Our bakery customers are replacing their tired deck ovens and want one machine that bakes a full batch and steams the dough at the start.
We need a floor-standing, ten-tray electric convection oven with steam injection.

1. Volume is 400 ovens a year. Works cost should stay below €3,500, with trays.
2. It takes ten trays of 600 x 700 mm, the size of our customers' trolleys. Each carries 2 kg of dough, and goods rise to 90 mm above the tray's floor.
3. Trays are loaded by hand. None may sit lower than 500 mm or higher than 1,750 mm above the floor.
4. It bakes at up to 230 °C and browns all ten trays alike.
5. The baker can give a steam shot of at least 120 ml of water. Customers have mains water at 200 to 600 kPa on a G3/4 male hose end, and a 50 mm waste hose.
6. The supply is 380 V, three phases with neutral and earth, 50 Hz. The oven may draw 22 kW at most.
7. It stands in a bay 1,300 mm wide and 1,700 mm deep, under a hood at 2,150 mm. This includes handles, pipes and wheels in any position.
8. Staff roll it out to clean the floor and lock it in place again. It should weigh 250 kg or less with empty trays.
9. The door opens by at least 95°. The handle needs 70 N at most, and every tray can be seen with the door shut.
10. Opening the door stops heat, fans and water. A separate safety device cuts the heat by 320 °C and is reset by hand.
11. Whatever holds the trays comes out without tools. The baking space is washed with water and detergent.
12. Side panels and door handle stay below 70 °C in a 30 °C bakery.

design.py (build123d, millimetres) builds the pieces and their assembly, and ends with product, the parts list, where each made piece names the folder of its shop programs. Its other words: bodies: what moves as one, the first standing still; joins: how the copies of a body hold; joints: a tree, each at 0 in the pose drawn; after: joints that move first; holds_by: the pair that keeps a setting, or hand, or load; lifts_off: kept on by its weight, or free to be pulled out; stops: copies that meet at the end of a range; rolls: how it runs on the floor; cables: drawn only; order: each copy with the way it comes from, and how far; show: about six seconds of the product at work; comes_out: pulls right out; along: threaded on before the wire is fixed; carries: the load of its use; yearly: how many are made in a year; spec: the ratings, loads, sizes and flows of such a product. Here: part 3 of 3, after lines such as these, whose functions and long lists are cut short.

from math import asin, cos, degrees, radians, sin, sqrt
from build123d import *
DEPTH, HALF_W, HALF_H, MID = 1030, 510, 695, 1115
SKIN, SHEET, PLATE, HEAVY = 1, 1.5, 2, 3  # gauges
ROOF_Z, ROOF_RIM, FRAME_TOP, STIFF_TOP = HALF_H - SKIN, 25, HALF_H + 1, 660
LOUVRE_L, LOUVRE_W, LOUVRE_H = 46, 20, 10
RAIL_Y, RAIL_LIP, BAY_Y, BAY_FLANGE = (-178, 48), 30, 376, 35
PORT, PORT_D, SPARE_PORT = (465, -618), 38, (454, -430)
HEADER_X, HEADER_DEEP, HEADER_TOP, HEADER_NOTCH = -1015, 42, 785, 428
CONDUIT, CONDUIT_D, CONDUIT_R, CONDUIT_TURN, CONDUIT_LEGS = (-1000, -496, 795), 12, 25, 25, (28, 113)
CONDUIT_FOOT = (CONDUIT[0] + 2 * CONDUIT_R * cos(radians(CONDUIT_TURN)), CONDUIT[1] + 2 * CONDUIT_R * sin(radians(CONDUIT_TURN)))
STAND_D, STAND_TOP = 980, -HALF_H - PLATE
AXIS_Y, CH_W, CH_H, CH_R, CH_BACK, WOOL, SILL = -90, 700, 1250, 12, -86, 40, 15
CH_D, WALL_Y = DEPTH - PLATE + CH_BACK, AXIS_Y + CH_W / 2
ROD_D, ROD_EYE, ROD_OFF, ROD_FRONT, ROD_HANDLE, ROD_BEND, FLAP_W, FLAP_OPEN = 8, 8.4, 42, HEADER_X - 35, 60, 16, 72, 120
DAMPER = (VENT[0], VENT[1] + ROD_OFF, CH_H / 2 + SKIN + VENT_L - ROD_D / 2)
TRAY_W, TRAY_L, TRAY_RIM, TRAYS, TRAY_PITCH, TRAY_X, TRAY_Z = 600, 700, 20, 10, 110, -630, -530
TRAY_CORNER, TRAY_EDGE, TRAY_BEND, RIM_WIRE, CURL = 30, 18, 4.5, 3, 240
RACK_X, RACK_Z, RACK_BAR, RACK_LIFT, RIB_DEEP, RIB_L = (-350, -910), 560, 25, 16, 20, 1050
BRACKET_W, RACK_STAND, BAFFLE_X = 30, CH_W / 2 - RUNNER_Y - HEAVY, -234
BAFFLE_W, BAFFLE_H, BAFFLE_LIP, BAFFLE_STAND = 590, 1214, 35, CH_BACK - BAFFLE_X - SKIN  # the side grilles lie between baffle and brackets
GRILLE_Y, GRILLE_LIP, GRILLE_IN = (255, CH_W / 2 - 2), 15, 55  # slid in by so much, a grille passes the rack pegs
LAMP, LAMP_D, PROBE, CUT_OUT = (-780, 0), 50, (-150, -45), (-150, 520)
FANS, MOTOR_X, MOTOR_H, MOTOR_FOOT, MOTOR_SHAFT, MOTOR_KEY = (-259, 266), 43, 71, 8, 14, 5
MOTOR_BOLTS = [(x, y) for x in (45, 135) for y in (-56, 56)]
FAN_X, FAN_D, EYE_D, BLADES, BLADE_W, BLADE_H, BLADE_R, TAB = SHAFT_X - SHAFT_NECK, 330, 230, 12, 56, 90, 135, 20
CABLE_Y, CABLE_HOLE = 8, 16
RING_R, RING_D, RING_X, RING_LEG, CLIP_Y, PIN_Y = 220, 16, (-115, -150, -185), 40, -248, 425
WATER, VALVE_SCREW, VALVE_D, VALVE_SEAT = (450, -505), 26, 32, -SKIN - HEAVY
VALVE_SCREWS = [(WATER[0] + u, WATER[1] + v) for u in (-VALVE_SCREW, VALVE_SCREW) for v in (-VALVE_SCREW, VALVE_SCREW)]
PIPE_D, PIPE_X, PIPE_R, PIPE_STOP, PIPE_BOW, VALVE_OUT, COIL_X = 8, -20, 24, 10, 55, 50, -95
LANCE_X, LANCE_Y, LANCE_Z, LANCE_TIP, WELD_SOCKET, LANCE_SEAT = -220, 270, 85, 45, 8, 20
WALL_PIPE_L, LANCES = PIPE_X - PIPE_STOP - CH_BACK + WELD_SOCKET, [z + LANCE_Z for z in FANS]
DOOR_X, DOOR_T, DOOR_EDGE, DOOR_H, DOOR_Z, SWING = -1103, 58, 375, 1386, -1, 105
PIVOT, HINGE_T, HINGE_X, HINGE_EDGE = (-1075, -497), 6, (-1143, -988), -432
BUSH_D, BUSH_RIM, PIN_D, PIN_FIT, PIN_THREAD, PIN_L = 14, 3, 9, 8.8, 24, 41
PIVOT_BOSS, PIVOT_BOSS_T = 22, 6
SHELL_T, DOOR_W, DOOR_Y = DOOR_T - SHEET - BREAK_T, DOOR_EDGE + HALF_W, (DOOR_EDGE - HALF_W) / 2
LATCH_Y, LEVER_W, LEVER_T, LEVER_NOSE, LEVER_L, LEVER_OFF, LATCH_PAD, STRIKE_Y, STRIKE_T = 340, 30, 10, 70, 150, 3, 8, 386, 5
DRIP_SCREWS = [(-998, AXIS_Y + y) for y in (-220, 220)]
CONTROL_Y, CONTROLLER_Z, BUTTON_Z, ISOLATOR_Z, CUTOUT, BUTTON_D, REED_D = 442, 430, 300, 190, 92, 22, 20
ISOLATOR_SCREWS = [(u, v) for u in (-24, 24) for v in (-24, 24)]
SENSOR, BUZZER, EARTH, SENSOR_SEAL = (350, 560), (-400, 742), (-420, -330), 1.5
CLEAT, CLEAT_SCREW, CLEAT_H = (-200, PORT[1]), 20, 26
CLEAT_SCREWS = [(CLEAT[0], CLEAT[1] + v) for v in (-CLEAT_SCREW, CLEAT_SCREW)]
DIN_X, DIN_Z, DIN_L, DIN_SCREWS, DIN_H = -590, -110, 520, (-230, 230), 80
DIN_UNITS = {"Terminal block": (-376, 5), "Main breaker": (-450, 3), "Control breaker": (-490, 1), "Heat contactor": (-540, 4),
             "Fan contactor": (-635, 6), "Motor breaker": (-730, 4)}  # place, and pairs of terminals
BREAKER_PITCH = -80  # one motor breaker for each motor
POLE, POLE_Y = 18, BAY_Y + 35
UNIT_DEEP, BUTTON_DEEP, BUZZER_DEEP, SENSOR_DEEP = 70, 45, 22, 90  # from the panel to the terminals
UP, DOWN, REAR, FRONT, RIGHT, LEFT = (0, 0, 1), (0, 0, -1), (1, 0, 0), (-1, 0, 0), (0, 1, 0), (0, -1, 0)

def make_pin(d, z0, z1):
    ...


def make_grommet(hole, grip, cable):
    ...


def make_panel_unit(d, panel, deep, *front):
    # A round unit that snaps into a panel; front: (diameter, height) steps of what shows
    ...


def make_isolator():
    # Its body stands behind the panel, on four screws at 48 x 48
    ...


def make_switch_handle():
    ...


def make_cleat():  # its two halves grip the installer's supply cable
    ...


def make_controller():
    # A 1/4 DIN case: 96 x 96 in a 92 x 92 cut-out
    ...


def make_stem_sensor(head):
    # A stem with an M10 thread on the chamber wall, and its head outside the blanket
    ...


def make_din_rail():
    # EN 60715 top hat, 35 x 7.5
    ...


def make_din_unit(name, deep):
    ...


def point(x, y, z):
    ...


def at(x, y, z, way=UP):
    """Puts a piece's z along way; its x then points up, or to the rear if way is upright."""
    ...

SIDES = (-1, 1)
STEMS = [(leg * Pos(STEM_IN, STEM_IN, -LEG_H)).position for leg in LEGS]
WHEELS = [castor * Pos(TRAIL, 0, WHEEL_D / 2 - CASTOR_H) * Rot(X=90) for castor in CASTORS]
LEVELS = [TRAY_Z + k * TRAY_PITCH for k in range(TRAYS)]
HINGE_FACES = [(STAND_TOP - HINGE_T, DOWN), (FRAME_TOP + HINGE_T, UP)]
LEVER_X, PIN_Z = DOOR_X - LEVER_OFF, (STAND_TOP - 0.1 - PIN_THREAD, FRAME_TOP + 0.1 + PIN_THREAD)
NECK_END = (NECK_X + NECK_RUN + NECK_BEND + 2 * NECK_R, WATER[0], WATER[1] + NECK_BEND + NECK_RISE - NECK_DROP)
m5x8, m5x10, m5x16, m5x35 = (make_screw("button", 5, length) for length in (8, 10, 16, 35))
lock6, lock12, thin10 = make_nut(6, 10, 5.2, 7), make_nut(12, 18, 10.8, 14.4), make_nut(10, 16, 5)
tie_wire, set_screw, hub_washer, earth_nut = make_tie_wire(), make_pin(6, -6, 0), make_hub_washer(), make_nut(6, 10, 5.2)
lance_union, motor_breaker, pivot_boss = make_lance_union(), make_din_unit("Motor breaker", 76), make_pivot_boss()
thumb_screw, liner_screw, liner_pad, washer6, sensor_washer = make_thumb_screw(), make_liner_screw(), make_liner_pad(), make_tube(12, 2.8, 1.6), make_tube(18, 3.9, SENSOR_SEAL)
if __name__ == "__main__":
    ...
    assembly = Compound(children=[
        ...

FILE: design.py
        at(-DEPTH, CONTROL_Y, CONTROLLER_Z, FRONT) * make_controller(),  # Controller-1
        at(-DEPTH, CONTROL_Y, BUTTON_Z, FRONT) * make_panel_unit(BUTTON_D, PLATE, BUTTON_DEEP, (30, 6), (22, 12)),  # Fan button-1
        at(-DEPTH, CONTROL_Y, ISOLATOR_Z, FRONT) * make_isolator(),  # Main switch-1
        at(-DEPTH, CONTROL_Y, ISOLATOR_Z, FRONT) * make_switch_handle(),  # Switch handle-1
        *[at(-DEPTH - 4, CONTROL_Y + u, ISOLATOR_Z + v, FRONT) * m5x16 for u, v in ISOLATOR_SCREWS],  # Switch screw
        at(-DEPTH, *SENSOR, FRONT) * make_panel_unit(REED_D, PLATE, BUTTON_DEEP, (24, 2)),  # Door switch-1
        at(HEADER_X, *BUZZER, FRONT) * make_panel_unit(BUTTON_D, SKIN, BUZZER_DEEP, (30, 8)),  # Buzzer-1
        at(LAMP[0], WALL_Y, LAMP[1], LEFT) * make_panel_unit(LAMP_D, SKIN, UNIT_DEEP, (66, 3), (54, 24)),  # Lamp-1
        at(PROBE[0], WALL_Y + SKIN + SENSOR_SEAL, PROBE[1], RIGHT) * make_stem_sensor(26),  # Probe-1
        at(CUT_OUT[0], WALL_Y + SKIN + SENSOR_SEAL, CUT_OUT[1], RIGHT) * make_stem_sensor(60),  # Cut-out-1
        *[at(x, WALL_Y + SKIN, z, RIGHT) * sensor_washer for x, z in (PROBE, CUT_OUT)],  # Sensor washer
        *[at(x, WALL_Y, z, LEFT) * thin10 for x, z in (PROBE, CUT_OUT)],  # Sensor nut

        at(0, *PORT, REAR) * make_grommet(PORT_D, SKIN, 0),  # Supply grommet-1
        at(CLEAT[0], BAY_Y, CLEAT[1], RIGHT) * make_cleat(),  # Cable cleat-1
        *[at(x, BAY_Y + CLEAT_H, z, RIGHT) * m5x35 for x, z in CLEAT_SCREWS],  # Cleat screw
        at(DIN_X, BAY_Y, DIN_Z, RIGHT) * make_din_rail(),  # DIN rail-1
        *[at(DIN_X + x, BAY_Y + 1, DIN_Z, RIGHT) * m5x8 for x in DIN_SCREWS],  # Rail screw
        at(DIN_UNITS["Terminal block"][0], BAY_Y, DIN_Z, RIGHT) * make_din_unit("Terminal block", 55),  # Terminal block-1
        at(DIN_UNITS["Main breaker"][0], BAY_Y, DIN_Z, RIGHT) * make_din_unit("Main breaker", 72),  # Main breaker-1
        at(DIN_UNITS["Control breaker"][0], BAY_Y, DIN_Z, RIGHT) * make_din_unit("Control breaker", 72),  # Control breaker-1
        at(DIN_UNITS["Heat contactor"][0], BAY_Y, DIN_Z, RIGHT) * make_din_unit("Heat contactor", 80),  # Heat contactor-1
        *[at(DIN_UNITS["Motor breaker"][0] + n * BREAKER_PITCH, BAY_Y, DIN_Z, RIGHT) * motor_breaker for n in (0, 1)],  # Motor breaker
        at(DIN_UNITS["Fan contactor"][0], BAY_Y, DIN_Z, RIGHT) * make_din_unit("Fan contactor", 74),  # Fan contactor-1
        at(EARTH[0], BAY_Y - SKIN, EARTH[1], RIGHT) * make_pin(6, 0, 20),  # Earth stud-1
        *[at(EARTH[0], BAY_Y + y, EARTH[1], RIGHT) * earth_nut for y in (0, 5.2)],  # Earth nut
    ])


# ---- Wiring: a terminal is the path from its pin out into the bay ----
# The installer leads a five-core cable through the supply grommet and the cleat to the terminal block.
# The wires have silicone and glass braid, the probe's are thermocouple leads, and all are tied into looms

def wire(d, colour, start, end, lane=474):
    """From one terminal to another by way of a lane behind the side panel."""
    path = [Vector(point(*p)) for p in (*start, (start[-1][0], lane, start[-1][2]), (end[-1][0], lane, end[-1][2]), *reversed(end))]
    through = []
    for a, b in zip(path, path[1:]):
        way, corner = (b - a).normalized(), min(12, (b - a).length / 2.2)
        through += [["oven", a + way * corner * (a is not path[0]), way], ["oven", b - way * corner * (b is not path[-1]), way]]
    return {"d": d, "finish": f"{colour} rubber", "through": through}


def pole(unit, k, end, copy=0):
    x, poles = DIN_UNITS[unit]
    return [(x + copy * BREAKER_PITCH + (k - (poles - 1) / 2) * POLE, POLE_Y, DIN_Z + end * (DIN_H / 2 + out)) for out in (0, 25 + 7 * k)]


def behind(y, z, deep, out=40):
    return [(deep - DEPTH, y, z), (deep + out - DEPTH, y, z)]


def element(fan, k, leg):
    return [(RING_X[k], AXIS_Y + PIN_Y, fan + leg * RING_LEG)]


def cut_out(k, side):
    return [(CUT_OUT[0] - 16 * (k - 1), WALL_Y + SKIN + SENSOR_SEAL + SENSOR_DEEP, CUT_OUT[1] + 12 * side)]


def isolator(k, side):
    return behind(CONTROL_Y + 12 * (k - 1), ISOLATOR_Z + 12 * side, UNIT_DEEP, 50 + 10 * k)


def buzzer(side):
    y, over = BUZZER[0] + 2 * side, STIFF_TOP + 13
    bow = [(CONDUIT[0] + (CONDUIT_FOOT[0] - CONDUIT[0]) * u, CONDUIT[1] + (CONDUIT_FOOT[1] - CONDUIT[1]) * u + side, z)
           for u, z in ((0, BUZZER[1]), (0, CONDUIT[2] + 10), (0.29, CONDUIT[2] + CONDUIT_R), (0.71, CONDUIT[2] + CONDUIT_R), (1, CONDUIT[2] + 10), (1, over))]
    return [(HEADER_X + BUZZER_DEEP, y, BUZZER[1]), (HEADER_X + 33, y, BUZZER[1]), *bow, (CONDUIT_FOOT[0] + 60 + 2 * side, BUZZER[0], over)]


def valve(side):
    return [(COIL_X - out, WATER[0], WATER[1] + 10 * side) for out in (0, 40)]


def door_switch(side):
    lead = behind(SENSOR[0], SENSOR[1] + 5 * side, BUTTON_DEEP, 100 + 3 * side)
    return [*lead, (*lead[1][:2], STIFF_TOP + 20)]


def button(side):
    return behind(CONTROL_Y + 5 * side, BUTTON_Z, BUTTON_DEEP)


def control_leads(side):
    """One lead of each circuit on the controller: supply, fans, heat, steam, lamp, probe and buzzer."""
    switched = [pole("Control breaker", 0, 1), door_switch(1), pole("Motor breaker", 3, 1, 1), pole("Fan contactor", 5, 1)]
    returns = [pole("Terminal block", 3, 1), pole("Fan contactor", 3, -1), pole("Heat contactor", 3, -1), valve(-1)]
    return [*(switched if side > 0 else returns), [(LAMP[0] + 8 * side, WALL_Y + UNIT_DEEP, LAMP[1])],
            [(PROBE[0], WALL_Y + SKIN + SENSOR_SEAL + SENSOR_DEEP, PROBE[1] + 5 * side)], buzzer(side)]


STUD = [(EARTH[0], BAY_Y + 19, EARTH[1])]
CABLES = [wire(5, "green", pole("Terminal block", 4, -1), STUD), wire(3, "green", valve(0), STUD, 480),
          wire(4, "brown", pole("Main breaker", 0, -1), pole("Control breaker", 0, -1))]
CABLES += [wire(2, "red", *ends) for ends in (
    # The fan contactor's coil is fed through the door switch and the fan button
    (door_switch(-1), button(1)), (button(-1), pole("Fan contactor", 3, 1)),
    # The heat contactor's coil is fed through both motor breakers and the fan contactor's first auxiliary contact
    (pole("Motor breaker", 3, -1, 1), pole("Motor breaker", 3, -1)), (pole("Motor breaker", 3, 1), pole("Fan contactor", 4, 1)),
    (pole("Fan contactor", 4, -1), pole("Heat contactor", 3, 1)),
    # The water valve is fed through its second one
    (pole("Fan contactor", 5, -1), valve(1)))]
for k, colour in enumerate(("brown", "black", "grey")):
    CABLES += [wire(5, colour, *ends, lane=468 + 6 * k) for ends in (
        (pole("Terminal block", k, 1), isolator(k, -1)), (isolator(k, 1), pole("Main breaker", k, 1)),
        (pole("Main breaker", k, -1), pole("Heat contactor", k, -1)), (pole("Heat contactor", k, 1), cut_out(k, -1)),
        *[(cut_out(k, 1), element(fan, k, 1)) for fan in FANS],
        *[(element(fan, k, -1), element(fan, k + 1, -1) if k < 2 else pole("Terminal block", 3, 1)) for fan in FANS])]  # the star points
    CABLES += [wire(4, colour, pole("Main breaker", k, -1), pole("Fan contactor", k, -1)),
               *[wire(4, colour, pole("Fan contactor", k, 1), pole("Motor breaker", k, 1, n)) for n in (0, 1)]]
for n, z in enumerate(FANS):  # three phases and earth in one sheath, which is drawn on the middle core
    box = [(x, CABLE_Y, z) for x in (MOTOR_X + 50, -38)]
    CABLES += [wire(d, colour, box, pole("Motor breaker", k, -1, n), 482) for k, (d, colour) in enumerate(((3, "brown"), (8, "black"), (3, "grey")))]
    CABLES += [wire(3, "green", box, STUD, 482)]
CABLES += [wire(2, colour, behind(CONTROL_Y + 10 * side, CONTROLLER_Z + 9 * (k - 3), UNIT_DEEP, 110 - 6 * k), lead, 468 + 3 * side)
           for side, colour in ((1, "red"), (-1, "blue")) for k, lead in enumerate(control_leads(side))]


# ---- Joins ----

def names(piece, *numbers):
    """Copies 1 to n of a piece, or first to last."""
    first, last = numbers if len(numbers) > 1 else (1, *numbers)
    return [f"{piece}-{k}" for k in range(first, last + 1)]


SWITCHGEAR = [f"{unit}-1" for unit in DIN_UNITS] + ["Motor breaker-2"]
WELDS = [  # TIG, with 309L filler on 430; the chamber's seams are tight, but runners, posts and laps are only stitched
    *zip(names("Leg", 4), names("Foot plate", 4)),
    *[(piece, "Base-1") for piece in names("Leg", 4) + names("Side apron", 2) + names("End apron", 2) + names("Post", 4)],
    *[(apron, f"Leg-{k}") for apron, legs in (("Side apron-1", (1, 3)), ("Side apron-2", (2, 4)), ("End apron-1", (1, 2)), ("End apron-2", (3, 4))) for k in legs],
    *[(piece, "Base-1") for piece in ("Front frame-1", "Motor rail-1", "Partition-1", "Hinge plate-1")],
    *[(piece, "Front frame-1") for piece in ("Plain wall-1", "Heater wall-1", "Post-2", "Post-4", "Partition-1", "Hinge plate-2", "Strike lug-1", "Header-1")],
    *[(piece, "Chamber back-1") for piece in ["Plain wall-1", "Heater wall-1"] + names("Sleeve", 2) + names("Lance union", 2) + names("Baffle bracket", 4)],
    *[(piece, "Heater wall-1") for piece in ["Plain wall-1", "Vent-1", "Drain-1"] + names("Rack bracket", 5, 8) + names("Backing plate", 2)],
    *[(piece, "Plain wall-1") for piece in names("Rack bracket", 4)], *zip(names("Rack peg", 8), names("Rack bracket", 8)),
    *[(piece, "Baffle-1") for piece in names("Fan guard", 2) + names("Intake collar", 2)], *[(end, "Drip tray-1") for end in names("Drip end", 2)],
    ("Damper lug-1", "Vent-1"), ("Damper flap-1", "Damper rod-1"), *zip(names("Wall pipe", 2), names("Lance union", 2)),
    *[(piece, "Roof-1") for piece in names("Post", 4) + ["Motor rail-1"]], *[(rib, "Motor rail-1") for rib in names("Rail rib", 4)],
    ("Header back-1", "Header-1"), ("Conduit-1", "Header-1"), ("Inlet socket-1", "Gooseneck-1"),
    ("Door stile-1", "Door shell-1"), ("Hinge stile-1", "Door shell-1"), ("Latch pad-1", "Door shell-1"),
    ("Valve bracket-1", "Partition-1"), ("Valve bracket-1", "Post-3"), *zip(names("Nozzle", 2), names("Lance", 2)), *zip(names("Pivot boss", 2), names("Hinge plate", 2)),
    *[(runner, bar) for k in (1, 2) for runner in names("Runner", (k - 1) * TRAYS + 1, k * TRAYS) for bar in names("Rack bar", 2 * k - 1, 2 * k)],
    *zip(names("Rack rib", 4), names("Rack bar", 4)), *zip(names("Fan hub", 2), names("Fan disc", 2)),
    *[(blade, f"{piece}-{k}") for k in (1, 2) for blade in names("Fan blade", (k - 1) * BLADES + 1, k * BLADES) for piece in ("Fan disc", "Fan ring")]]
PRESSED = [*[(piece, "Partition-1") for piece in names("Skin nut", 3) + names("Partition nut", 4) + ["Earth stud-1"]],
           *[(nut, "Chamber back-1") for nut in names("Heater nut", 2)], *zip(names("Check valve", 2), ("Tee-1", "Elbow-1")),
           *[(nut, "Motor rail-1") for nut in names("Rail nut", 24)], *[(nut, "Base-1") for nut in names("Base nut", 2)],
           *[(nut, f"Post-{k}") for k in range(1, 5) for nut in names("Post nut", 3 * k - 2, 3 * k)], *zip(names("Bracket nut", 4), names("Baffle bracket", 4)),
           *zip(names("Guard bush", 2), names("Shaft flange", 2)), *zip(names("Pivot bush", 2), names("Pivot block", 2)),
           *zip(names("Stile nut", 6), ["Hinge stile-1"] * 3 + ["Door stile-1"] * 3), *zip(names("Fan shaft", 2), names("Motor shaft", 2)), ("Flow regulator-1", "Union-1"),
           *zip(names("Shaft seal", 2) + names("Shaft flange", 2), names("Seal spring", 2) * 2)]
CRIMPED = [("Gooseneck-1", "Union-1"), ("Feed pipe-1", "Water valve-1"), ("Feed pipe-1", "Tee-1"), ("Riser-1", "Tee-1"),  # nuts close olives on the pipes and can be undone
           ("Wall pipe-1", "Tee-1"), ("Riser-1", "Elbow-1"), ("Wall pipe-2", "Elbow-1"), ("Drain-1", "Trap-1"),
           *zip(names("Lance", 2), names("Lance union", 2)), *zip(names("Rim wire", TRAYS), names("Tray", TRAYS))]
SNAPPED = [*[(f"{unit}-1", "Front frame-1") for unit in ("Controller", "Fan button", "Door switch", "Door gasket")],  # the controller has two screw clips
           *[(unit, "DIN rail-1") for unit in SWITCHGEAR], *[(grommet, "Motor rail-1") for grommet in names("Motor grommet", 2)],
           ("Door magnet-1", "Door liner-1"), ("Pipe grommet-1", "Partition-1"),
           ("Buzzer-1", "Header-1"), ("Roof grommet-1", "Roof-1"), ("Lamp-1", "Heater wall-1"), ("Supply grommet-1", "Service skin-1")]
TIED = [(tie, blanket) for tie in names("Tie wire", 2) for blanket in ("Plain blanket-1", "Heater blanket-1")]
TRAY_STOP = (TRAY_X + TRAY_L / 2 - TRAY_CORNER - BAFFLE_X + BAFFLE_LIP  # its round corners meet the baffle's lips
             + sqrt(TRAY_CORNER ** 2 - (BAFFLE_W / 2 - SKIN - TRAY_W / 2 + TRAY_CORNER) ** 2))
PULLED_TRAY = 6  # all ten slide out alike, but only this one has a joint
RESTING = [(f"Tray-{k}", f"Runner-{k + side}") for k in range(1, TRAYS + 1) if k != PULLED_TRAY for side in (0, TRAYS)]
RESTING += [(f"Rack bar-{k}", f"Rack peg-{2 * k}") for k in range(1, 5)]


# ---- Order of assembly ----

def put(copies, way=None, travel=1600):
    copies = [copies] if isinstance(copies, str) else copies
    return {"put": copies, "from": way, "travel": travel} if way else {"put": copies}


def led(copies, *path):
    return {"put": [copies] if isinstance(copies, str) else copies, "path": path}


def group(name, *steps):
    return {"group": name, "steps": steps}


def fan_steps(k):
    blades = names("Fan blade", (k - 1) * BLADES + 1, k * BLADES)
    return [group(f"flange {k}", put(f"Shaft flange-{k}"), put(f"Guard bush-{k}", REAR, 30), put(f"Seal spring-{k}", FRONT, 30), put(f"Shaft seal-{k}", FRONT, 30)),
            group(f"drive {k}", put([f"Motor-{k}", f"Motor shaft-{k}"]), put(f"Fan shaft-{k}", FRONT, 60), put(f"Set screw-{k}", RIGHT, 150)),
            group(f"wheel {k}", put(f"Fan hub-{k}"), put(f"Fan disc-{k}", REAR, 30), put(blades, FRONT, 120), put(f"Fan ring-{k}", FRONT, 30)),
            put(f"Seal plate-{k}", REAR, 400), put(f"@flange {k}", REAR, 400), put(names("Flange screw", 6 * k - 5, 6 * k), REAR, 400),
            put(f"Motor grommet-{k}", REAR, 400), put(f"Shelf-{k}", REAR, 400), put(names("Shelf bolt", 4 * k - 3, 4 * k), REAR, 400), put(f"@drive {k}", REAR, 500),
            *[led(f"Motor bolt-{4 * k - 3 + n}", (0, 0, 20.5), (0, 14 * y, 0)) for n, (_, y) in enumerate(MOTOR_BOLTS)],
            led(names("Motor nut", 4 * k - 3, 4 * k), (0, 0, -120), (400, 0, 0)),
            led(f"Key-{k}", (0, 0, 20), (-1200, 0, 0)), put(f"@wheel {k}", FRONT), put(f"Hub washer-{k}", FRONT), put(f"Lock washer-{k}", FRONT), put(f"Hub bolt-{k}", FRONT)]

def rack_steps(k):
    inward, outward = (RIGHT, LEFT) if k == 1 else (LEFT, RIGHT)
    return [group(f"rack {k}", put(names("Rack bar", 2 * k - 1, 2 * k)), put(names("Rack rib", 2 * k - 1, 2 * k), outward, 30),
                  put(names("Runner", (k - 1) * TRAYS + 1, k * TRAYS), inward, 60)),
            led(f"@rack {k}", (0, 0, RACK_LIFT), (0, 10 * inward[1], 0), (-1200, 0, 0))]


ORDER = [
    put("Base-1"), put(names("Base nut", 2), UP, 20),
    *[step for k in range(1, 5) for step in (group(f"leg {k}", put(f"Leg-{k}"), put(f"Foot plate-{k}", DOWN, 30)), put(f"@leg {k}", DOWN, 400))],
    put(names("Side apron", 2) + names("End apron", 2), DOWN, 450),
    *[group(f"bracket {k}", put(f"Rack bracket-{k}"), put(f"Rack peg-{k}", RIGHT if k < 5 else LEFT, 20)) for k in range(1, 9)],
    *[group(f"bracket {k + 8}", put(f"Baffle bracket-{k}"), put(f"Bracket nut-{k}", REAR, 20)) for k in range(1, 5)],

    group("plain half", put("Plain wall-1"), *[put(f"@bracket {k}", RIGHT, 400) for k in range(1, 5)]),
    group("heater half", put("Heater wall-1"), *[put(f"@bracket {k}", LEFT, 400) for k in range(5, 9)],
          put(names("Backing plate", 2), RIGHT, 30), put("Vent-1", UP, 30), put("Drain-1", DOWN, 30)),
    *[group(f"wall pipe {k}", put(f"Lance union-{k}"), put(f"Wall pipe-{k}", REAR, 20)) for k in (1, 2)],
    group("back", put("Chamber back-1"), put(names("Heater nut", 2) + names("Sleeve", 2), REAR, 60),
          *[put(f"@wall pipe {k}", FRONT, 100) for k in (1, 2)], *[put(f"@bracket {k}", FRONT, 30) for k in range(9, 13)]),
    group("chamber", put("@plain half"), put("@heater half", RIGHT, 400), put("@back", REAR, 200),
          # The frame is really welded on and passivated with the chamber first, and the soft blankets are tucked in under its flanges
          put("Plain blanket-1", LEFT, 500), put("Heater blanket-1", RIGHT, 500), {"put": names("Tie wire", 2), "in_place": "wound"}, put("Front frame-1", FRONT, 100), put("Strike lug-1", FRONT, 30)),
    *[group(f"hinge {k}", put(f"Hinge plate-{k}"), put(f"Pivot boss-{k}", way, 30)) for k, (_, way) in enumerate(HINGE_FACES, 1)],
    put("@chamber", UP), put("@hinge 1", DOWN, 450), put("@hinge 2", UP, 100),
    *[group(f"post {k}", put(f"Post-{k}"), put(names("Post nut", 3 * k - 2, 3 * k), RIGHT if k < 3 else LEFT, 20)) for k in range(1, 5)],
    put("@post 1", REAR, 200), put("@post 3", REAR, 200), led("@post 2", (100, 0, 0), (0, -100, 0)), led("@post 4", (100, 0, 0), (0, 100, 0)),
    put("Back blanket-1", REAR, 200), group("rail", put("Motor rail-1"), put(names("Rail rib", 4), FRONT, 60), put(names("Rail nut", 24), FRONT, 60)), put("@rail", REAR, 200),
    group("partition", put("Partition-1"), led(names("Skin nut", 3), (-20, 0, 0), (0, -60, 0)), put(names("Partition nut", 4) + ["Earth stud-1"], LEFT, 80)),
    put("@partition", REAR, 1100), put("Valve bracket-1", REAR, 200), put("Roof-1", UP, 200),
    group("header", put("Header-1"), put("Header back-1", DOWN, 120)), put("@header", UP, 200), put("Roof grommet-1", UP, 200), put("Conduit-1", UP, 200),
    put("Damper lug-1", UP, 200), put("Damper rod-1", FRONT, 700), put("Damper flap-1", UP, 200), {"put": ["Conduit liner-1"], "in_place": "threaded"},
    *[step for k, stem in enumerate(STEMS, 1) for step in (
        put([f"Castor {part}-{k}" for part in ("stem", "fork", "pedal", "wheel")], DOWN, 60),
        led(f"Castor nut-{k}", (0, 0, 60), (150 if stem.X < -DEPTH / 2 else -150, 150 if stem.Y < 0 else -150, 0), (0, 0, -250)))],
    *[step for k in (1, 2) for step in (group(f"bank {k}", put(f"Heater-{k}"), put(f"Heater gasket-{k}", RIGHT, 100)), led(f"@bank {k}", (0, -80, 0), (-1200, 0, 0)))],
    *[led(names(piece, 12), (0, -30, 0), (-1200, 0, 0)) for piece in ("Sealing washer", "Heater bolt")], put(names("Heater bolt", 13, 14), FRONT),
    put(names("Sensor washer", 2), RIGHT, 400), put(["Probe-1", "Cut-out-1"], RIGHT, 400), led(names("Sensor nut", 2), (0, -100, 0), (-1200, 0, 0)), led("Lamp-1", (0, -150, 0), (-600, 0, 0)),
    put("Motor skin-1", REAR, 200), put(names("Skin screw", 4), REAR, 100), *fan_steps(1), *fan_steps(2),
    group("manifold", put("Riser-1"), put(["Tee-1", "Elbow-1"], LEFT, 30), put(names("Check valve", 2), FRONT, 30)),
    put("@manifold", REAR, 400), put("Pipe grommet-1", RIGHT, 200),
    led("Water valve-1", (-130, 0, 0), (0, 200, 0)), led("Feed pipe-1", (0, -62, 0), (400, 0, 0)),
    *[step for k in (1, 2) for step in (group(f"lance {k}", put(f"Lance-{k}"), put(f"Nozzle-{k}", LEFT, 30)), put(f"@lance {k}", FRONT))],
    put("Service skin-1", REAR, 400), put(names("Skin screw", 5, 7) + names("Valve screw", 4), REAR, 400),
    put(["Union washer-1", "Supply grommet-1"], REAR, 400),
    group("union", put("Union-1"), put("Flow regulator-1", FRONT, 30)), put("@union", REAR, 400),
    group("gooseneck", put("Gooseneck-1"), put("Inlet socket-1", DOWN, 30)), put("@gooseneck", REAR, 400),
    group("baffle", put("Baffle-1"), put(names("Fan guard", 2), FRONT, 30), put(names("Intake collar", 2), REAR, 30)),
    *[led(f"Side grille-{k}", (0, -GRILLE_IN * s, 0), (-1200, 0, 0)) for k, s in enumerate(SIDES, 1)],
    put("@baffle", FRONT), put(names("Baffle screw", 4), FRONT), *rack_steps(1), *rack_steps(2),
    put("DIN rail-1", RIGHT, 200), put(names("Rail screw", 2) + ["Earth nut-1"], RIGHT, 200), put(SWITCHGEAR + ["Earth nut-2"], RIGHT, 200),
    put("Cable cleat-1", RIGHT, 200), put(names("Cleat screw", 2), RIGHT, 200),
    led("Main switch-1", (200, 0, 0), (0, 200, 0)), put("Switch handle-1", FRONT, 250), put(names("Switch screw", 4), FRONT, 250),
    put([f"{unit}-1" for unit in ("Controller", "Fan button", "Door switch", "Buzzer", "Door gasket")], FRONT, 250),
    put("Side panel-1", LEFT, 100), put(names("Panel screw", 6), LEFT, 100), put("Side panel-2", RIGHT, 100), put(names("Panel screw", 7, 12), RIGHT, 100),
    *[step for k in range(1, TRAYS + 1) for step in (group(f"tray {k}", put(f"Rim wire-{k}"), put(f"Tray-{k}", UP, 30)), put(f"@tray {k}", FRONT, 1000))],
    group("hinge stile", put("Hinge stile-1"), put(names("Stile nut", 3), FRONT, 70)), group("door stile", put("Door stile-1"), put(names("Stile nut", 4, 6), FRONT, 70)),
    group("liner", put("Door liner-1"), put("Door magnet-1", REAR, 60), put("Pane-2", REAR, 60),  # the strips are worked in round panes and liner
          {"put": ["Glazing seal-2", "Liner edging-1"], "in_place": "threaded"}),
    group("door", put("Door shell-1"), put(["Latch pad-1"] + names("Pivot block", 2), REAR, 100), put("@hinge stile", REAR, 100), put("@door stile", REAR, 100),
          put("Block screw-1", DOWN, 30), put("Block screw-2", UP, 30), put("Stop screw-3", FRONT, 30), put("Pivot bush-1", DOWN, 30), put("Pivot bush-2", UP, 30),
          put("Pane-1", FRONT, 60), {"put": ["Glazing seal-1"], "in_place": "threaded"},
          put(["Door blanket-1"] + names("Liner pad", 2), REAR, 100), put("@liner", REAR, 100), put(names("Liner screw", 6), REAR, 30)),
    put("@door", FRONT, 300), put("Pivot pin-1", DOWN, 450), put("Pivot pin-2", UP, 200), put(["Pivot nut-1", "Stop screw-1"], DOWN, 450), put(["Dome nut-1", "Stop screw-2"], UP, 200),
    put("Latch washer-1", FRONT, 100), put("Latch lever-1", FRONT, 100), put("Wave washer-1", FRONT, 100),
    put(["Latch bush-1", "Grip-1"], FRONT, 100), put("Latch screw-1", FRONT, 100),
    put("Strike-1", RIGHT, 200), put(names("Strike washer", 2), RIGHT, 200), put(names("Strike bolt", 2), RIGHT, 200),
    group("drip tray", put("Drip tray-1"), put("Drip end-1", LEFT, 30), put("Drip end-2", RIGHT, 30)),
    put("@drip tray", FRONT, 200), led(names("Drip screw", 2), (0, 0, -450)), put("Trap-1", DOWN, 450)]

# ---- Pieces ----

S304, S420, S430 = "stainless steel 304", "stainless steel 420", "stainless steel 430"
BRONZE, PTFE, ALUMINIUM = "phosphor bronze", "PTFE", "aluminium 3003-H14"
MADE = {  # large sheets are deburred by hand, and the fan wheels are balanced after welding
    S430: ["Partition", "Roof", "Motor skin", "Service skin", "Side panel", "Header", "Header back"],
    S304: ["Base", "Leg", "Foot plate", "Side apron", "End apron", "Front frame", "Post", "Motor rail", "Conduit", "Drip tray", "Plain wall", "Heater wall",
           "Chamber back", "Sleeve", "Vent", "Drain", "Rack bracket", "Rack bar", "Runner", "Baffle bracket", "Baffle", "Seal plate", "Shaft flange", "Shelf",
           "Fan shaft", "Fan hub", "Hub washer", "Fan disc", "Fan blade", "Fan ring", "Gooseneck", "Inlet socket", "Feed pipe", "Riser", "Lance", "Nozzle", "Valve bracket",
           "Hinge plate", "Pivot boss", "Door shell", "Door liner", "Door stile", "Pivot block", "Latch pad", "Latch lever", "Strike", "Strike lug", "Hinge stile",
           "Drip end", "Damper lug", "Damper rod", "Damper flap", "Rack peg", "Fan guard", "Intake collar", "Wall pipe", "Seal spring", "Rim wire",
           "Backing plate", "Rack rib", "Rail rib", "Side grille"],
    S420: ["Pivot pin"], BRONZE: ["Guard bush", "Pivot bush", "Latch bush"], PTFE: ["Shaft seal"], ALUMINIUM: ["Tray"]}
FINISH = {S304: "stainless steel", S420: "stainless steel", S430: "stainless steel", BRONZE: "bronze", PTFE: "white plastic", ALUMINIUM: "aluminium"}
# Clinch nuts and the stud are of a hardened stainless grade that sets in 304; set screws, and the screws of
# shelves, flanges and door, are bought with a locking patch
STANDARD = {
    "Castor nut": "ISO7040 M12", "Panel screw": "ISO7380 M5x8", "Skin nut": "CLINCH M6", "Valve screw": "ISO7380 M5x10", "Partition nut": "CLINCH M5",
    "Post nut": "CLINCH M5", "Rail nut": "CLINCH M6", "Base nut": "CLINCH M5", "Bracket nut": "CLINCH M5",
    "Stile nut": "CLINCH M5", "Strike bolt": "ISO4017 M6x12", "Strike washer": "ISO7089 M6", "Heater nut": "CLINCH M6", "Heater bolt": "ISO4017 M6x20",
    "Flange screw": "ISO7380 M6x25", "Shelf bolt": "ISO4017 M6x12", "Motor bolt": "ISO4017 M6x20", "Motor nut": "ISO7040 M6", "Set screw": "ISO4026 M6x6",
    "Key": "parallel key DIN 6885 A 6 x 6 x 25", "Hub bolt": "ISO4017 M8x20", "Pivot nut": "ISO4032 M12",
    "Dome nut": "DIN1587 M12", "Block screw": "ISO7380 M6x12", "Stop screw": "ISO4762 M8x12", "Latch screw": "ISO4762 M8x30", "Sensor nut": "ISO4035 M10",
    "Rail screw": "ISO7380 M5x8", "Switch screw": "ISO7380 M5x16", "Cleat screw": "ISO7380 M5x35", "Earth stud": "STUD M6x20", "Earth nut": "ISO4032 M6"}
CASTOR, MOTOR = "swivel castor 80 mm with brake, 118 mm tall, M12 stem, 200 kg", "three-phase motor IEC 71 B3, 380 V 370 W, 1400 rpm"


def unit(name, finish, material, grams, *threads):
    """A bought unit; threads: (male, diameter, pitch, from, to)."""
    return {"bought": name, "finish": finish, "material": material, "grams": grams, "threads": [dict(zip(("male", "d", "pitch", "from", "to"), t)) for t in threads]}


UNITS = {
    "Castor stem": unit(CASTOR, "zinc steel", "steel", 290, (True, 12, 1.75, (0, 0, 25), (0, 0, 0))),
    "Castor fork": unit(CASTOR, "zinc steel", "steel", 350),
    "Castor pedal": unit(CASTOR, "#5d6f7a plastic", "PA6", 20),  # it tilts to brake the wheel, but is drawn fast to the fork
    "Castor wheel": unit(CASTOR, "#5d6f7a rubber", "PA6", 150),
    "Motor": unit(MOTOR, "#0a68a6 paint", "aluminium", 6000),
    "Motor shaft": unit(MOTOR, "steel", "steel C45", 190),
    "Heater": unit("ring heater bank, three sheathed elements 220 V, 9500 W", "dark grey steel", S304, 4100),
    "Heater gasket": unit("self-adhesive expanded graphite gasket 3 mm with stainless insert, 450 C", "dark grey", "graphite", 7),
    "Sealing washer": unit("copper sealing washer 6 x 10 x 1", "copper", "copper", 0.4),  # it shuts the bolt's hole in the heater's plate
    "Sensor washer": unit("copper sealing washer 10 x 18 x 1.5", "copper", "copper", 2),
    "Trap": unit("P trap 50 mm with compression nut, 50 mm water seal", "stainless steel", S304, 550),
    **{name: unit("knurled thumb screw DIN 464 M5 x 10", "stainless steel", S304, 15, (True, 5, 0.8, (0, 0, 0), (0, 0, -10))) for name in ("Baffle screw", "Drip screw")},
    "Liner screw": unit("low-head shoulder screw M5, shoulder 8 x 4.5", "stainless steel", S304, 7, (True, 5, 0.8, (0, 0, SHELL_T - DOOR_T), (0, 0, SHELL_T - DOOR_T - 6))),
    "Liner edging": unit("silicone U edging 10 x 6.5 for 1.5 mm sheet", "black rubber", "silicone", 280),
    "Liner pad": unit("silicone sponge strip 20 x 3.5", "black rubber", "silicone", 50),
    "Lock washer": unit("wedge-lock washer pair M8", "stainless steel", "stainless steel 316", 1.3),
    **{f"{part} blanket": unit("foil-wrapped ceramic fibre blanket 40 mm, 64 kg/m3", "aluminium", "ceramic fibre", grams) for part, grams in (("Plain", 5200), ("Heater", 4300), ("Back", 2600))},
    "Door blanket": unit("foil-wrapped ceramic fibre blanket in two layers, 64 kg/m3", "aluminium", "ceramic fibre", 1400),
    "Tie wire": unit("soft stainless binding wire 1.2 mm", "stainless steel", S304, 37),
    "Door gasket": unit("hollow silicone oven door gasket with pegs, 22 x 19", "black rubber", "silicone", 700),
    "Glazing seal": unit("silicone H glazing profile for 4 mm glass", "black rubber", "silicone", 450),
    "Pane": unit("toughened low-emissivity glass 4 x 490 x 1090", "clear", "glass", 5300),
    "Grip": unit("bakelite handle 28 x 80 with M8 stud", "black plastic", "bakelite", 60, (True, 8, 1.25, (0, 0, 0), (0, 0, -LEVER_T))),
    "Skin screw": unit("truss head socket screw M6 x 10", "stainless steel", S304, 5, (True, 6, 1, (0, 0, 0), (0, 0, -10))),
    "Latch washer": {"bought": "NYLON M16"},
    "Wave washer": unit("wave spring washer 17 x 30 x 0.5, free height 2", "stainless steel", "stainless spring steel 301", 2),  # drawn as a ring of its fitted height
    "Motor grommet": unit("rubber grommet 16 x 8", "black rubber", "rubber EPDM", 2),
    "Roof grommet": unit("rubber grommet 16 x 12", "black rubber", "silicone", 1),
    "Pipe grommet": unit("rubber grommet 16 x 8", "black rubber", "rubber EPDM", 2),
    "Lance union": unit("compression union 8 mm with socket weld end", "stainless steel", "stainless steel 316", 40),
    "Flow regulator": unit("flow regulator cartridge 14 mm with non-return, 0.5 l/min up to 10 bar", "white plastic", "acetal (POM)", 3),
    "Check valve": unit("spring check valve cartridge 6 mm with EPDM seals, opens at 0.15 bar, 150 C", "stainless steel", "stainless steel 316", 1),
    "Conduit liner": unit("silicone sleeving 8 mm", "black rubber", "silicone", 3),
    "Cable cleat": unit("two-screw cable cleat, 18 to 22 mm", "black plastic", "PA6 V0", 25),
    "Supply grommet": unit("membrane grommet 38, pierced for the installer's supply cable", "black rubber", "rubber EPDM", 8),
    "Water valve": unit("direct-acting solenoid angle water valve G1/2 with strainer, 220 V 8 W", "brass", "brass", 450, (False, 20.96, 1.814, (0, 0, 0), (0, 0, -14)),
                        *[(False, 5, 0.8, (y - WATER[0], z - WATER[1], VALVE_SEAT), (y - WATER[0], z - WATER[1], VALVE_SEAT - 6)) for y, z in VALVE_SCREWS]),
    "Union washer": unit("copper sealing washer 21 x 32 x 2", "copper", "copper", 8),
    "Union": unit("compression union 20 mm x G1/2", "stainless steel", "stainless steel 316", 130, (True, 20.96, 1.814, (0, 0, 2), (0, 0, -12))),
    "Tee": unit("compression tee 8 mm", "stainless steel", "stainless steel 316", 70),
    "Elbow": unit("compression elbow 8 mm", "stainless steel", "stainless steel 316", 50),
    "Controller": unit("bakery oven controller 96 x 96, 220 V 5 W: thermostat, timer, steam 0 to 20 s", "black plastic", "PC V0", 350),
    "Fan button": unit("snap-in latching push-button switch 22 mm, 220 V 6 A", "red plastic", "PA6 V0", 40),
    "Main switch": unit("rotary main switch, 3 poles, 380 V 40 A", "grey plastic", "PA6 V0", 200,
                        *[(False, 5, 0.8, (u, v, -PLATE), (u, v, -PLATE - 12)) for u, v in ISOLATOR_SCREWS]),
    "Switch handle": unit("rotary handle with plate 64 x 64", "red plastic", "PA6 V0", 50),  # its knob turns, but is drawn fast to its plate
    "Door switch": unit("snap-in magnetic reed switch 20 mm, 220 V 0.5 A, 150 C, closes at 20 mm", "black plastic", "PPS-GF40", 20),
    "Door magnet": unit("snap-in alnico magnet 20 mm", "black plastic", "PPS-GF40", 25),
    "Buzzer": unit("snap-in panel buzzer 22 mm, 220 V 2 W", "black plastic", "PA6 V0", 20),
    "Lamp": unit("snap-in oven lamp with holder, glass and gasket, 220 V 25 W, 300 C", "clear", "glass", 150),
    "Probe": unit("thermocouple probe type J, M10", "stainless steel", S304, 100, (True, 10, 1.5, (0, 0, 0), (0, 0, -9))),
    "Cut-out": unit("thermal cut-out 290 C, manual reset, 3 poles, 380 V 40 A", "stainless steel", S304, 250, (True, 10, 1.5, (0, 0, 0), (0, 0, -9))),
    "DIN rail": unit("DIN rail 35 x 7.5", "zinc steel", "steel", 160),
    "Terminal block": unit("mains terminal block, 5 poles, 10 mm2, 380 V 57 A", "grey plastic", "PA6 V0", 120),
    "Main breaker": unit("circuit breaker, 3 poles, 380 V 40 A", "light grey plastic", "PA6 V0", 350),
    "Control breaker": unit("circuit breaker, 1 pole, 220 V 4 A", "light grey plastic", "PA6 V0", 120),
    "Heat contactor": unit("contactor, 3 poles, 380 V 40 A, coil 220 V", "dark grey plastic", "PA6 V0", 450),
    "Motor breaker": unit("motor circuit breaker with overload and auxiliary contact, 380 V 1 to 1.6 A", "light grey plastic", "PA6 V0", 280),
    "Fan contactor": unit("contactor, 3 poles and 2 normally open auxiliary contacts, 380 V 18 A, coil 220 V", "dark grey plastic", "PA6 V0", 320)}
PIECES = {name: {"folder": name.lower().replace(" ", "_"), "material": material, "finish": FINISH[material]} for material, pieces in MADE.items() for name in pieces}
PIECES |= {name: {"bought": size, "finish": "stainless steel", "material": S304} for name, size in STANDARD.items()} | UNITS
PIECES["Panel screw"]["finish"] = "blackened steel"
PIECES["Tray"]["set"] = True
PIECES["Pivot pin"]["threads"] = [{"male": True, "d": 12, "pitch": 1.75, "from": (0, 0, 0), "to": (0, 0, PIN_THREAD)}]
for name, t in (("Hinge plate", HINGE_T), ("Pivot boss", PIVOT_BOSS_T)):  # the pins screw into these, and their nuts only lock them
    PIECES[name]["threads"] = [{"male": False, "d": 12, "pitch": 1.75, "from": (0, 0, 0), "to": (0, 0, t)}]

product = {
    "name": "Ten-tray electric convection oven with steam",
    "yearly": 400,
    "pieces": PIECES,
    "bodies": {
        "oven": [],
        "door": [*[f"{piece}-1" for piece in ("Door shell", "Door liner", "Door stile", "Hinge stile", "Door blanket", "Liner edging", "Door magnet",
                                              "Latch pad", "Latch washer", "Wave washer", "Latch bush", "Latch screw")],
                 *names("Stop screw", 3), *names("Liner screw", 6), *names("Stile nut", 6),
                 *[copy for piece in ("Pivot block", "Pivot bush", "Block screw", "Glazing seal", "Pane", "Liner pad") for copy in names(piece, 2)]],
        "drip tray": ["Drip tray-1", *names("Drip end", 2)],
        "damper": ["Damper rod-1", "Damper flap-1"],
        "latch": ["Latch lever-1", "Grip-1"],
        "tray": [f"Tray-{PULLED_TRAY}", f"Rim wire-{PULLED_TRAY}"],
        **{f"fan {k}": [f"{piece}-{k}" for piece in ("Motor shaft", "Fan shaft", "Set screw", "Key", "Fan hub", "Fan disc", "Fan ring", "Hub washer", "Lock washer", "Hub bolt")]
           + names("Fan blade", (k - 1) * BLADES + 1, k * BLADES) for k in (1, 2)},
        **{f"fork {k}": [f"Castor fork-{k}", f"Castor pedal-{k}"] for k in range(1, 5)},
        **{f"wheel {k}": [f"Castor wheel-{k}"] for k in range(1, 5)}},
    "joins": [[*pair, how] for how, pairs in (("weld", WELDS), ("press", PRESSED), ("crimp", CRIMPED), ("snap", SNAPPED), ("tie", TIED), ("rests", RESTING)) for pair in pairs],
    "joints": [
        {"name": "door", "type": "hinge", "on": "oven", "moves": "door", "at": point(*PIVOT, 0), "axis": UP, "range": [0, SWING], "after": {"latch": 90}},
        # The wave washer is squeezed from 2 to 1 and presses with about 300 N; its friction, 7 N at the grip, keeps the handle where it is left
        {"name": "latch", "type": "hinge", "on": "door", "moves": "latch", "at": point(LEVER_X, LATCH_Y, DOOR_Z), "axis": FRONT, "range": [0, 90],
         "holds_by": ["Wave washer-1", "Latch lever-1"]},
        {"name": "damper", "type": "hinge", "on": "oven", "moves": "damper", "at": point(*DAMPER), "axis": FRONT, "range": [0, FLAP_OPEN]},
        {"name": "tray", "type": "slide", "on": "oven", "moves": "tray", "at": point(TRAY_X, AXIS_Y, LEVELS[PULLED_TRAY - 1]), "axis": FRONT,
         "range": [TRAY_STOP, 750], "comes_out": True, "lifts_off": True, "after": {"latch": 90, "door": SWING}},
        {"name": "drip tray", "type": "slide", "on": "oven", "moves": "drip tray", "at": point(DRIP_SCREWS[0][0], AXIS_Y, STAND_TOP), "axis": FRONT,
         "range": [0, 30], "comes_out": True, "holds_by": ["Drip screw-1", "Drip tray-1"]},
        *[{"name": f"fan {k}", "type": "hinge", "on": "oven", "moves": f"fan {k}", "at": point(0, AXIS_Y, z), "axis": REAR} for k, z in enumerate(FANS, 1)],
        *[{"name": f"swivel {k}", "type": "hinge", "on": "oven", "moves": f"fork {k}", "at": stem, "axis": UP} for k, stem in enumerate(STEMS, 1)],
        *[{"name": f"wheel {k}", "type": "hinge", "on": f"fork {k}", "moves": f"wheel {k}", "at": place.position, "axis": RIGHT} for k, place in enumerate(WHEELS, 1)]],
    "stops": [{"joint": "door", "at": SWING, "between": ["Stop screw-1", "Hinge plate-1"]},
              {"joint": "latch", "at": 0, "between": ["Latch lever-1", "Stop screw-3"]},
              {"joint": "latch", "at": 90, "between": ["Latch lever-1", "Stop screw-3"]},
              *[{"joint": "damper", "at": end, "between": ["Damper flap-1", "Vent-1"]} for end in (0, FLAP_OPEN)]],
    "rolls": {"along": REAR, "wheels": [[f"wheel {k}", f"Castor wheel-{k}"] for k in range(1, 5)]},

    "cables": CABLES,
    "order": ORDER,
    "show": [{"move": {"damper": FLAP_OPEN, "latch": 90}, "seconds": 0.6}, {"move": {"door": SWING}, "seconds": 1.2}, {"move": {"tray": 330}, "seconds": 0.7}, {"move": {"tray": 0}, "seconds": 0.7},
             {"move": {"door": 0}, "seconds": 1.2}, {"move": {"damper": 0, "latch": 0}, "seconds": 0.6},
             {"light": True, "move": {"fan 1": -1440, "fan 2": -1440}, "seconds": 2, "steady": True}],
    "carries": [{"on": names("Tray", TRAYS), "newtons": 20 * TRAYS}],

    "spec": {"size": [None, 2 * (HALF_W + LOUVRE_H), None], "grams": 250000, "volts": 380, "watts": 20000,
             "hot": {"Heater-1": 600, "Heater-2": 600}, "mates": [["Inlet socket-1", "G3/4"]],
             "loads": [{"in": "Heater wall-1", "bar": 0.003}],  # the fans and a shot of steam, until the damper lifts
             "flows": [{"of": "water", "bar": 6, "in": point(*NECK_END[:2], NECK_END[2] + 30), "out": point(LANCE_X, AXIS_Y + LANCE_TIP + 30, z), "bore": 4} for z in LANCES]}}
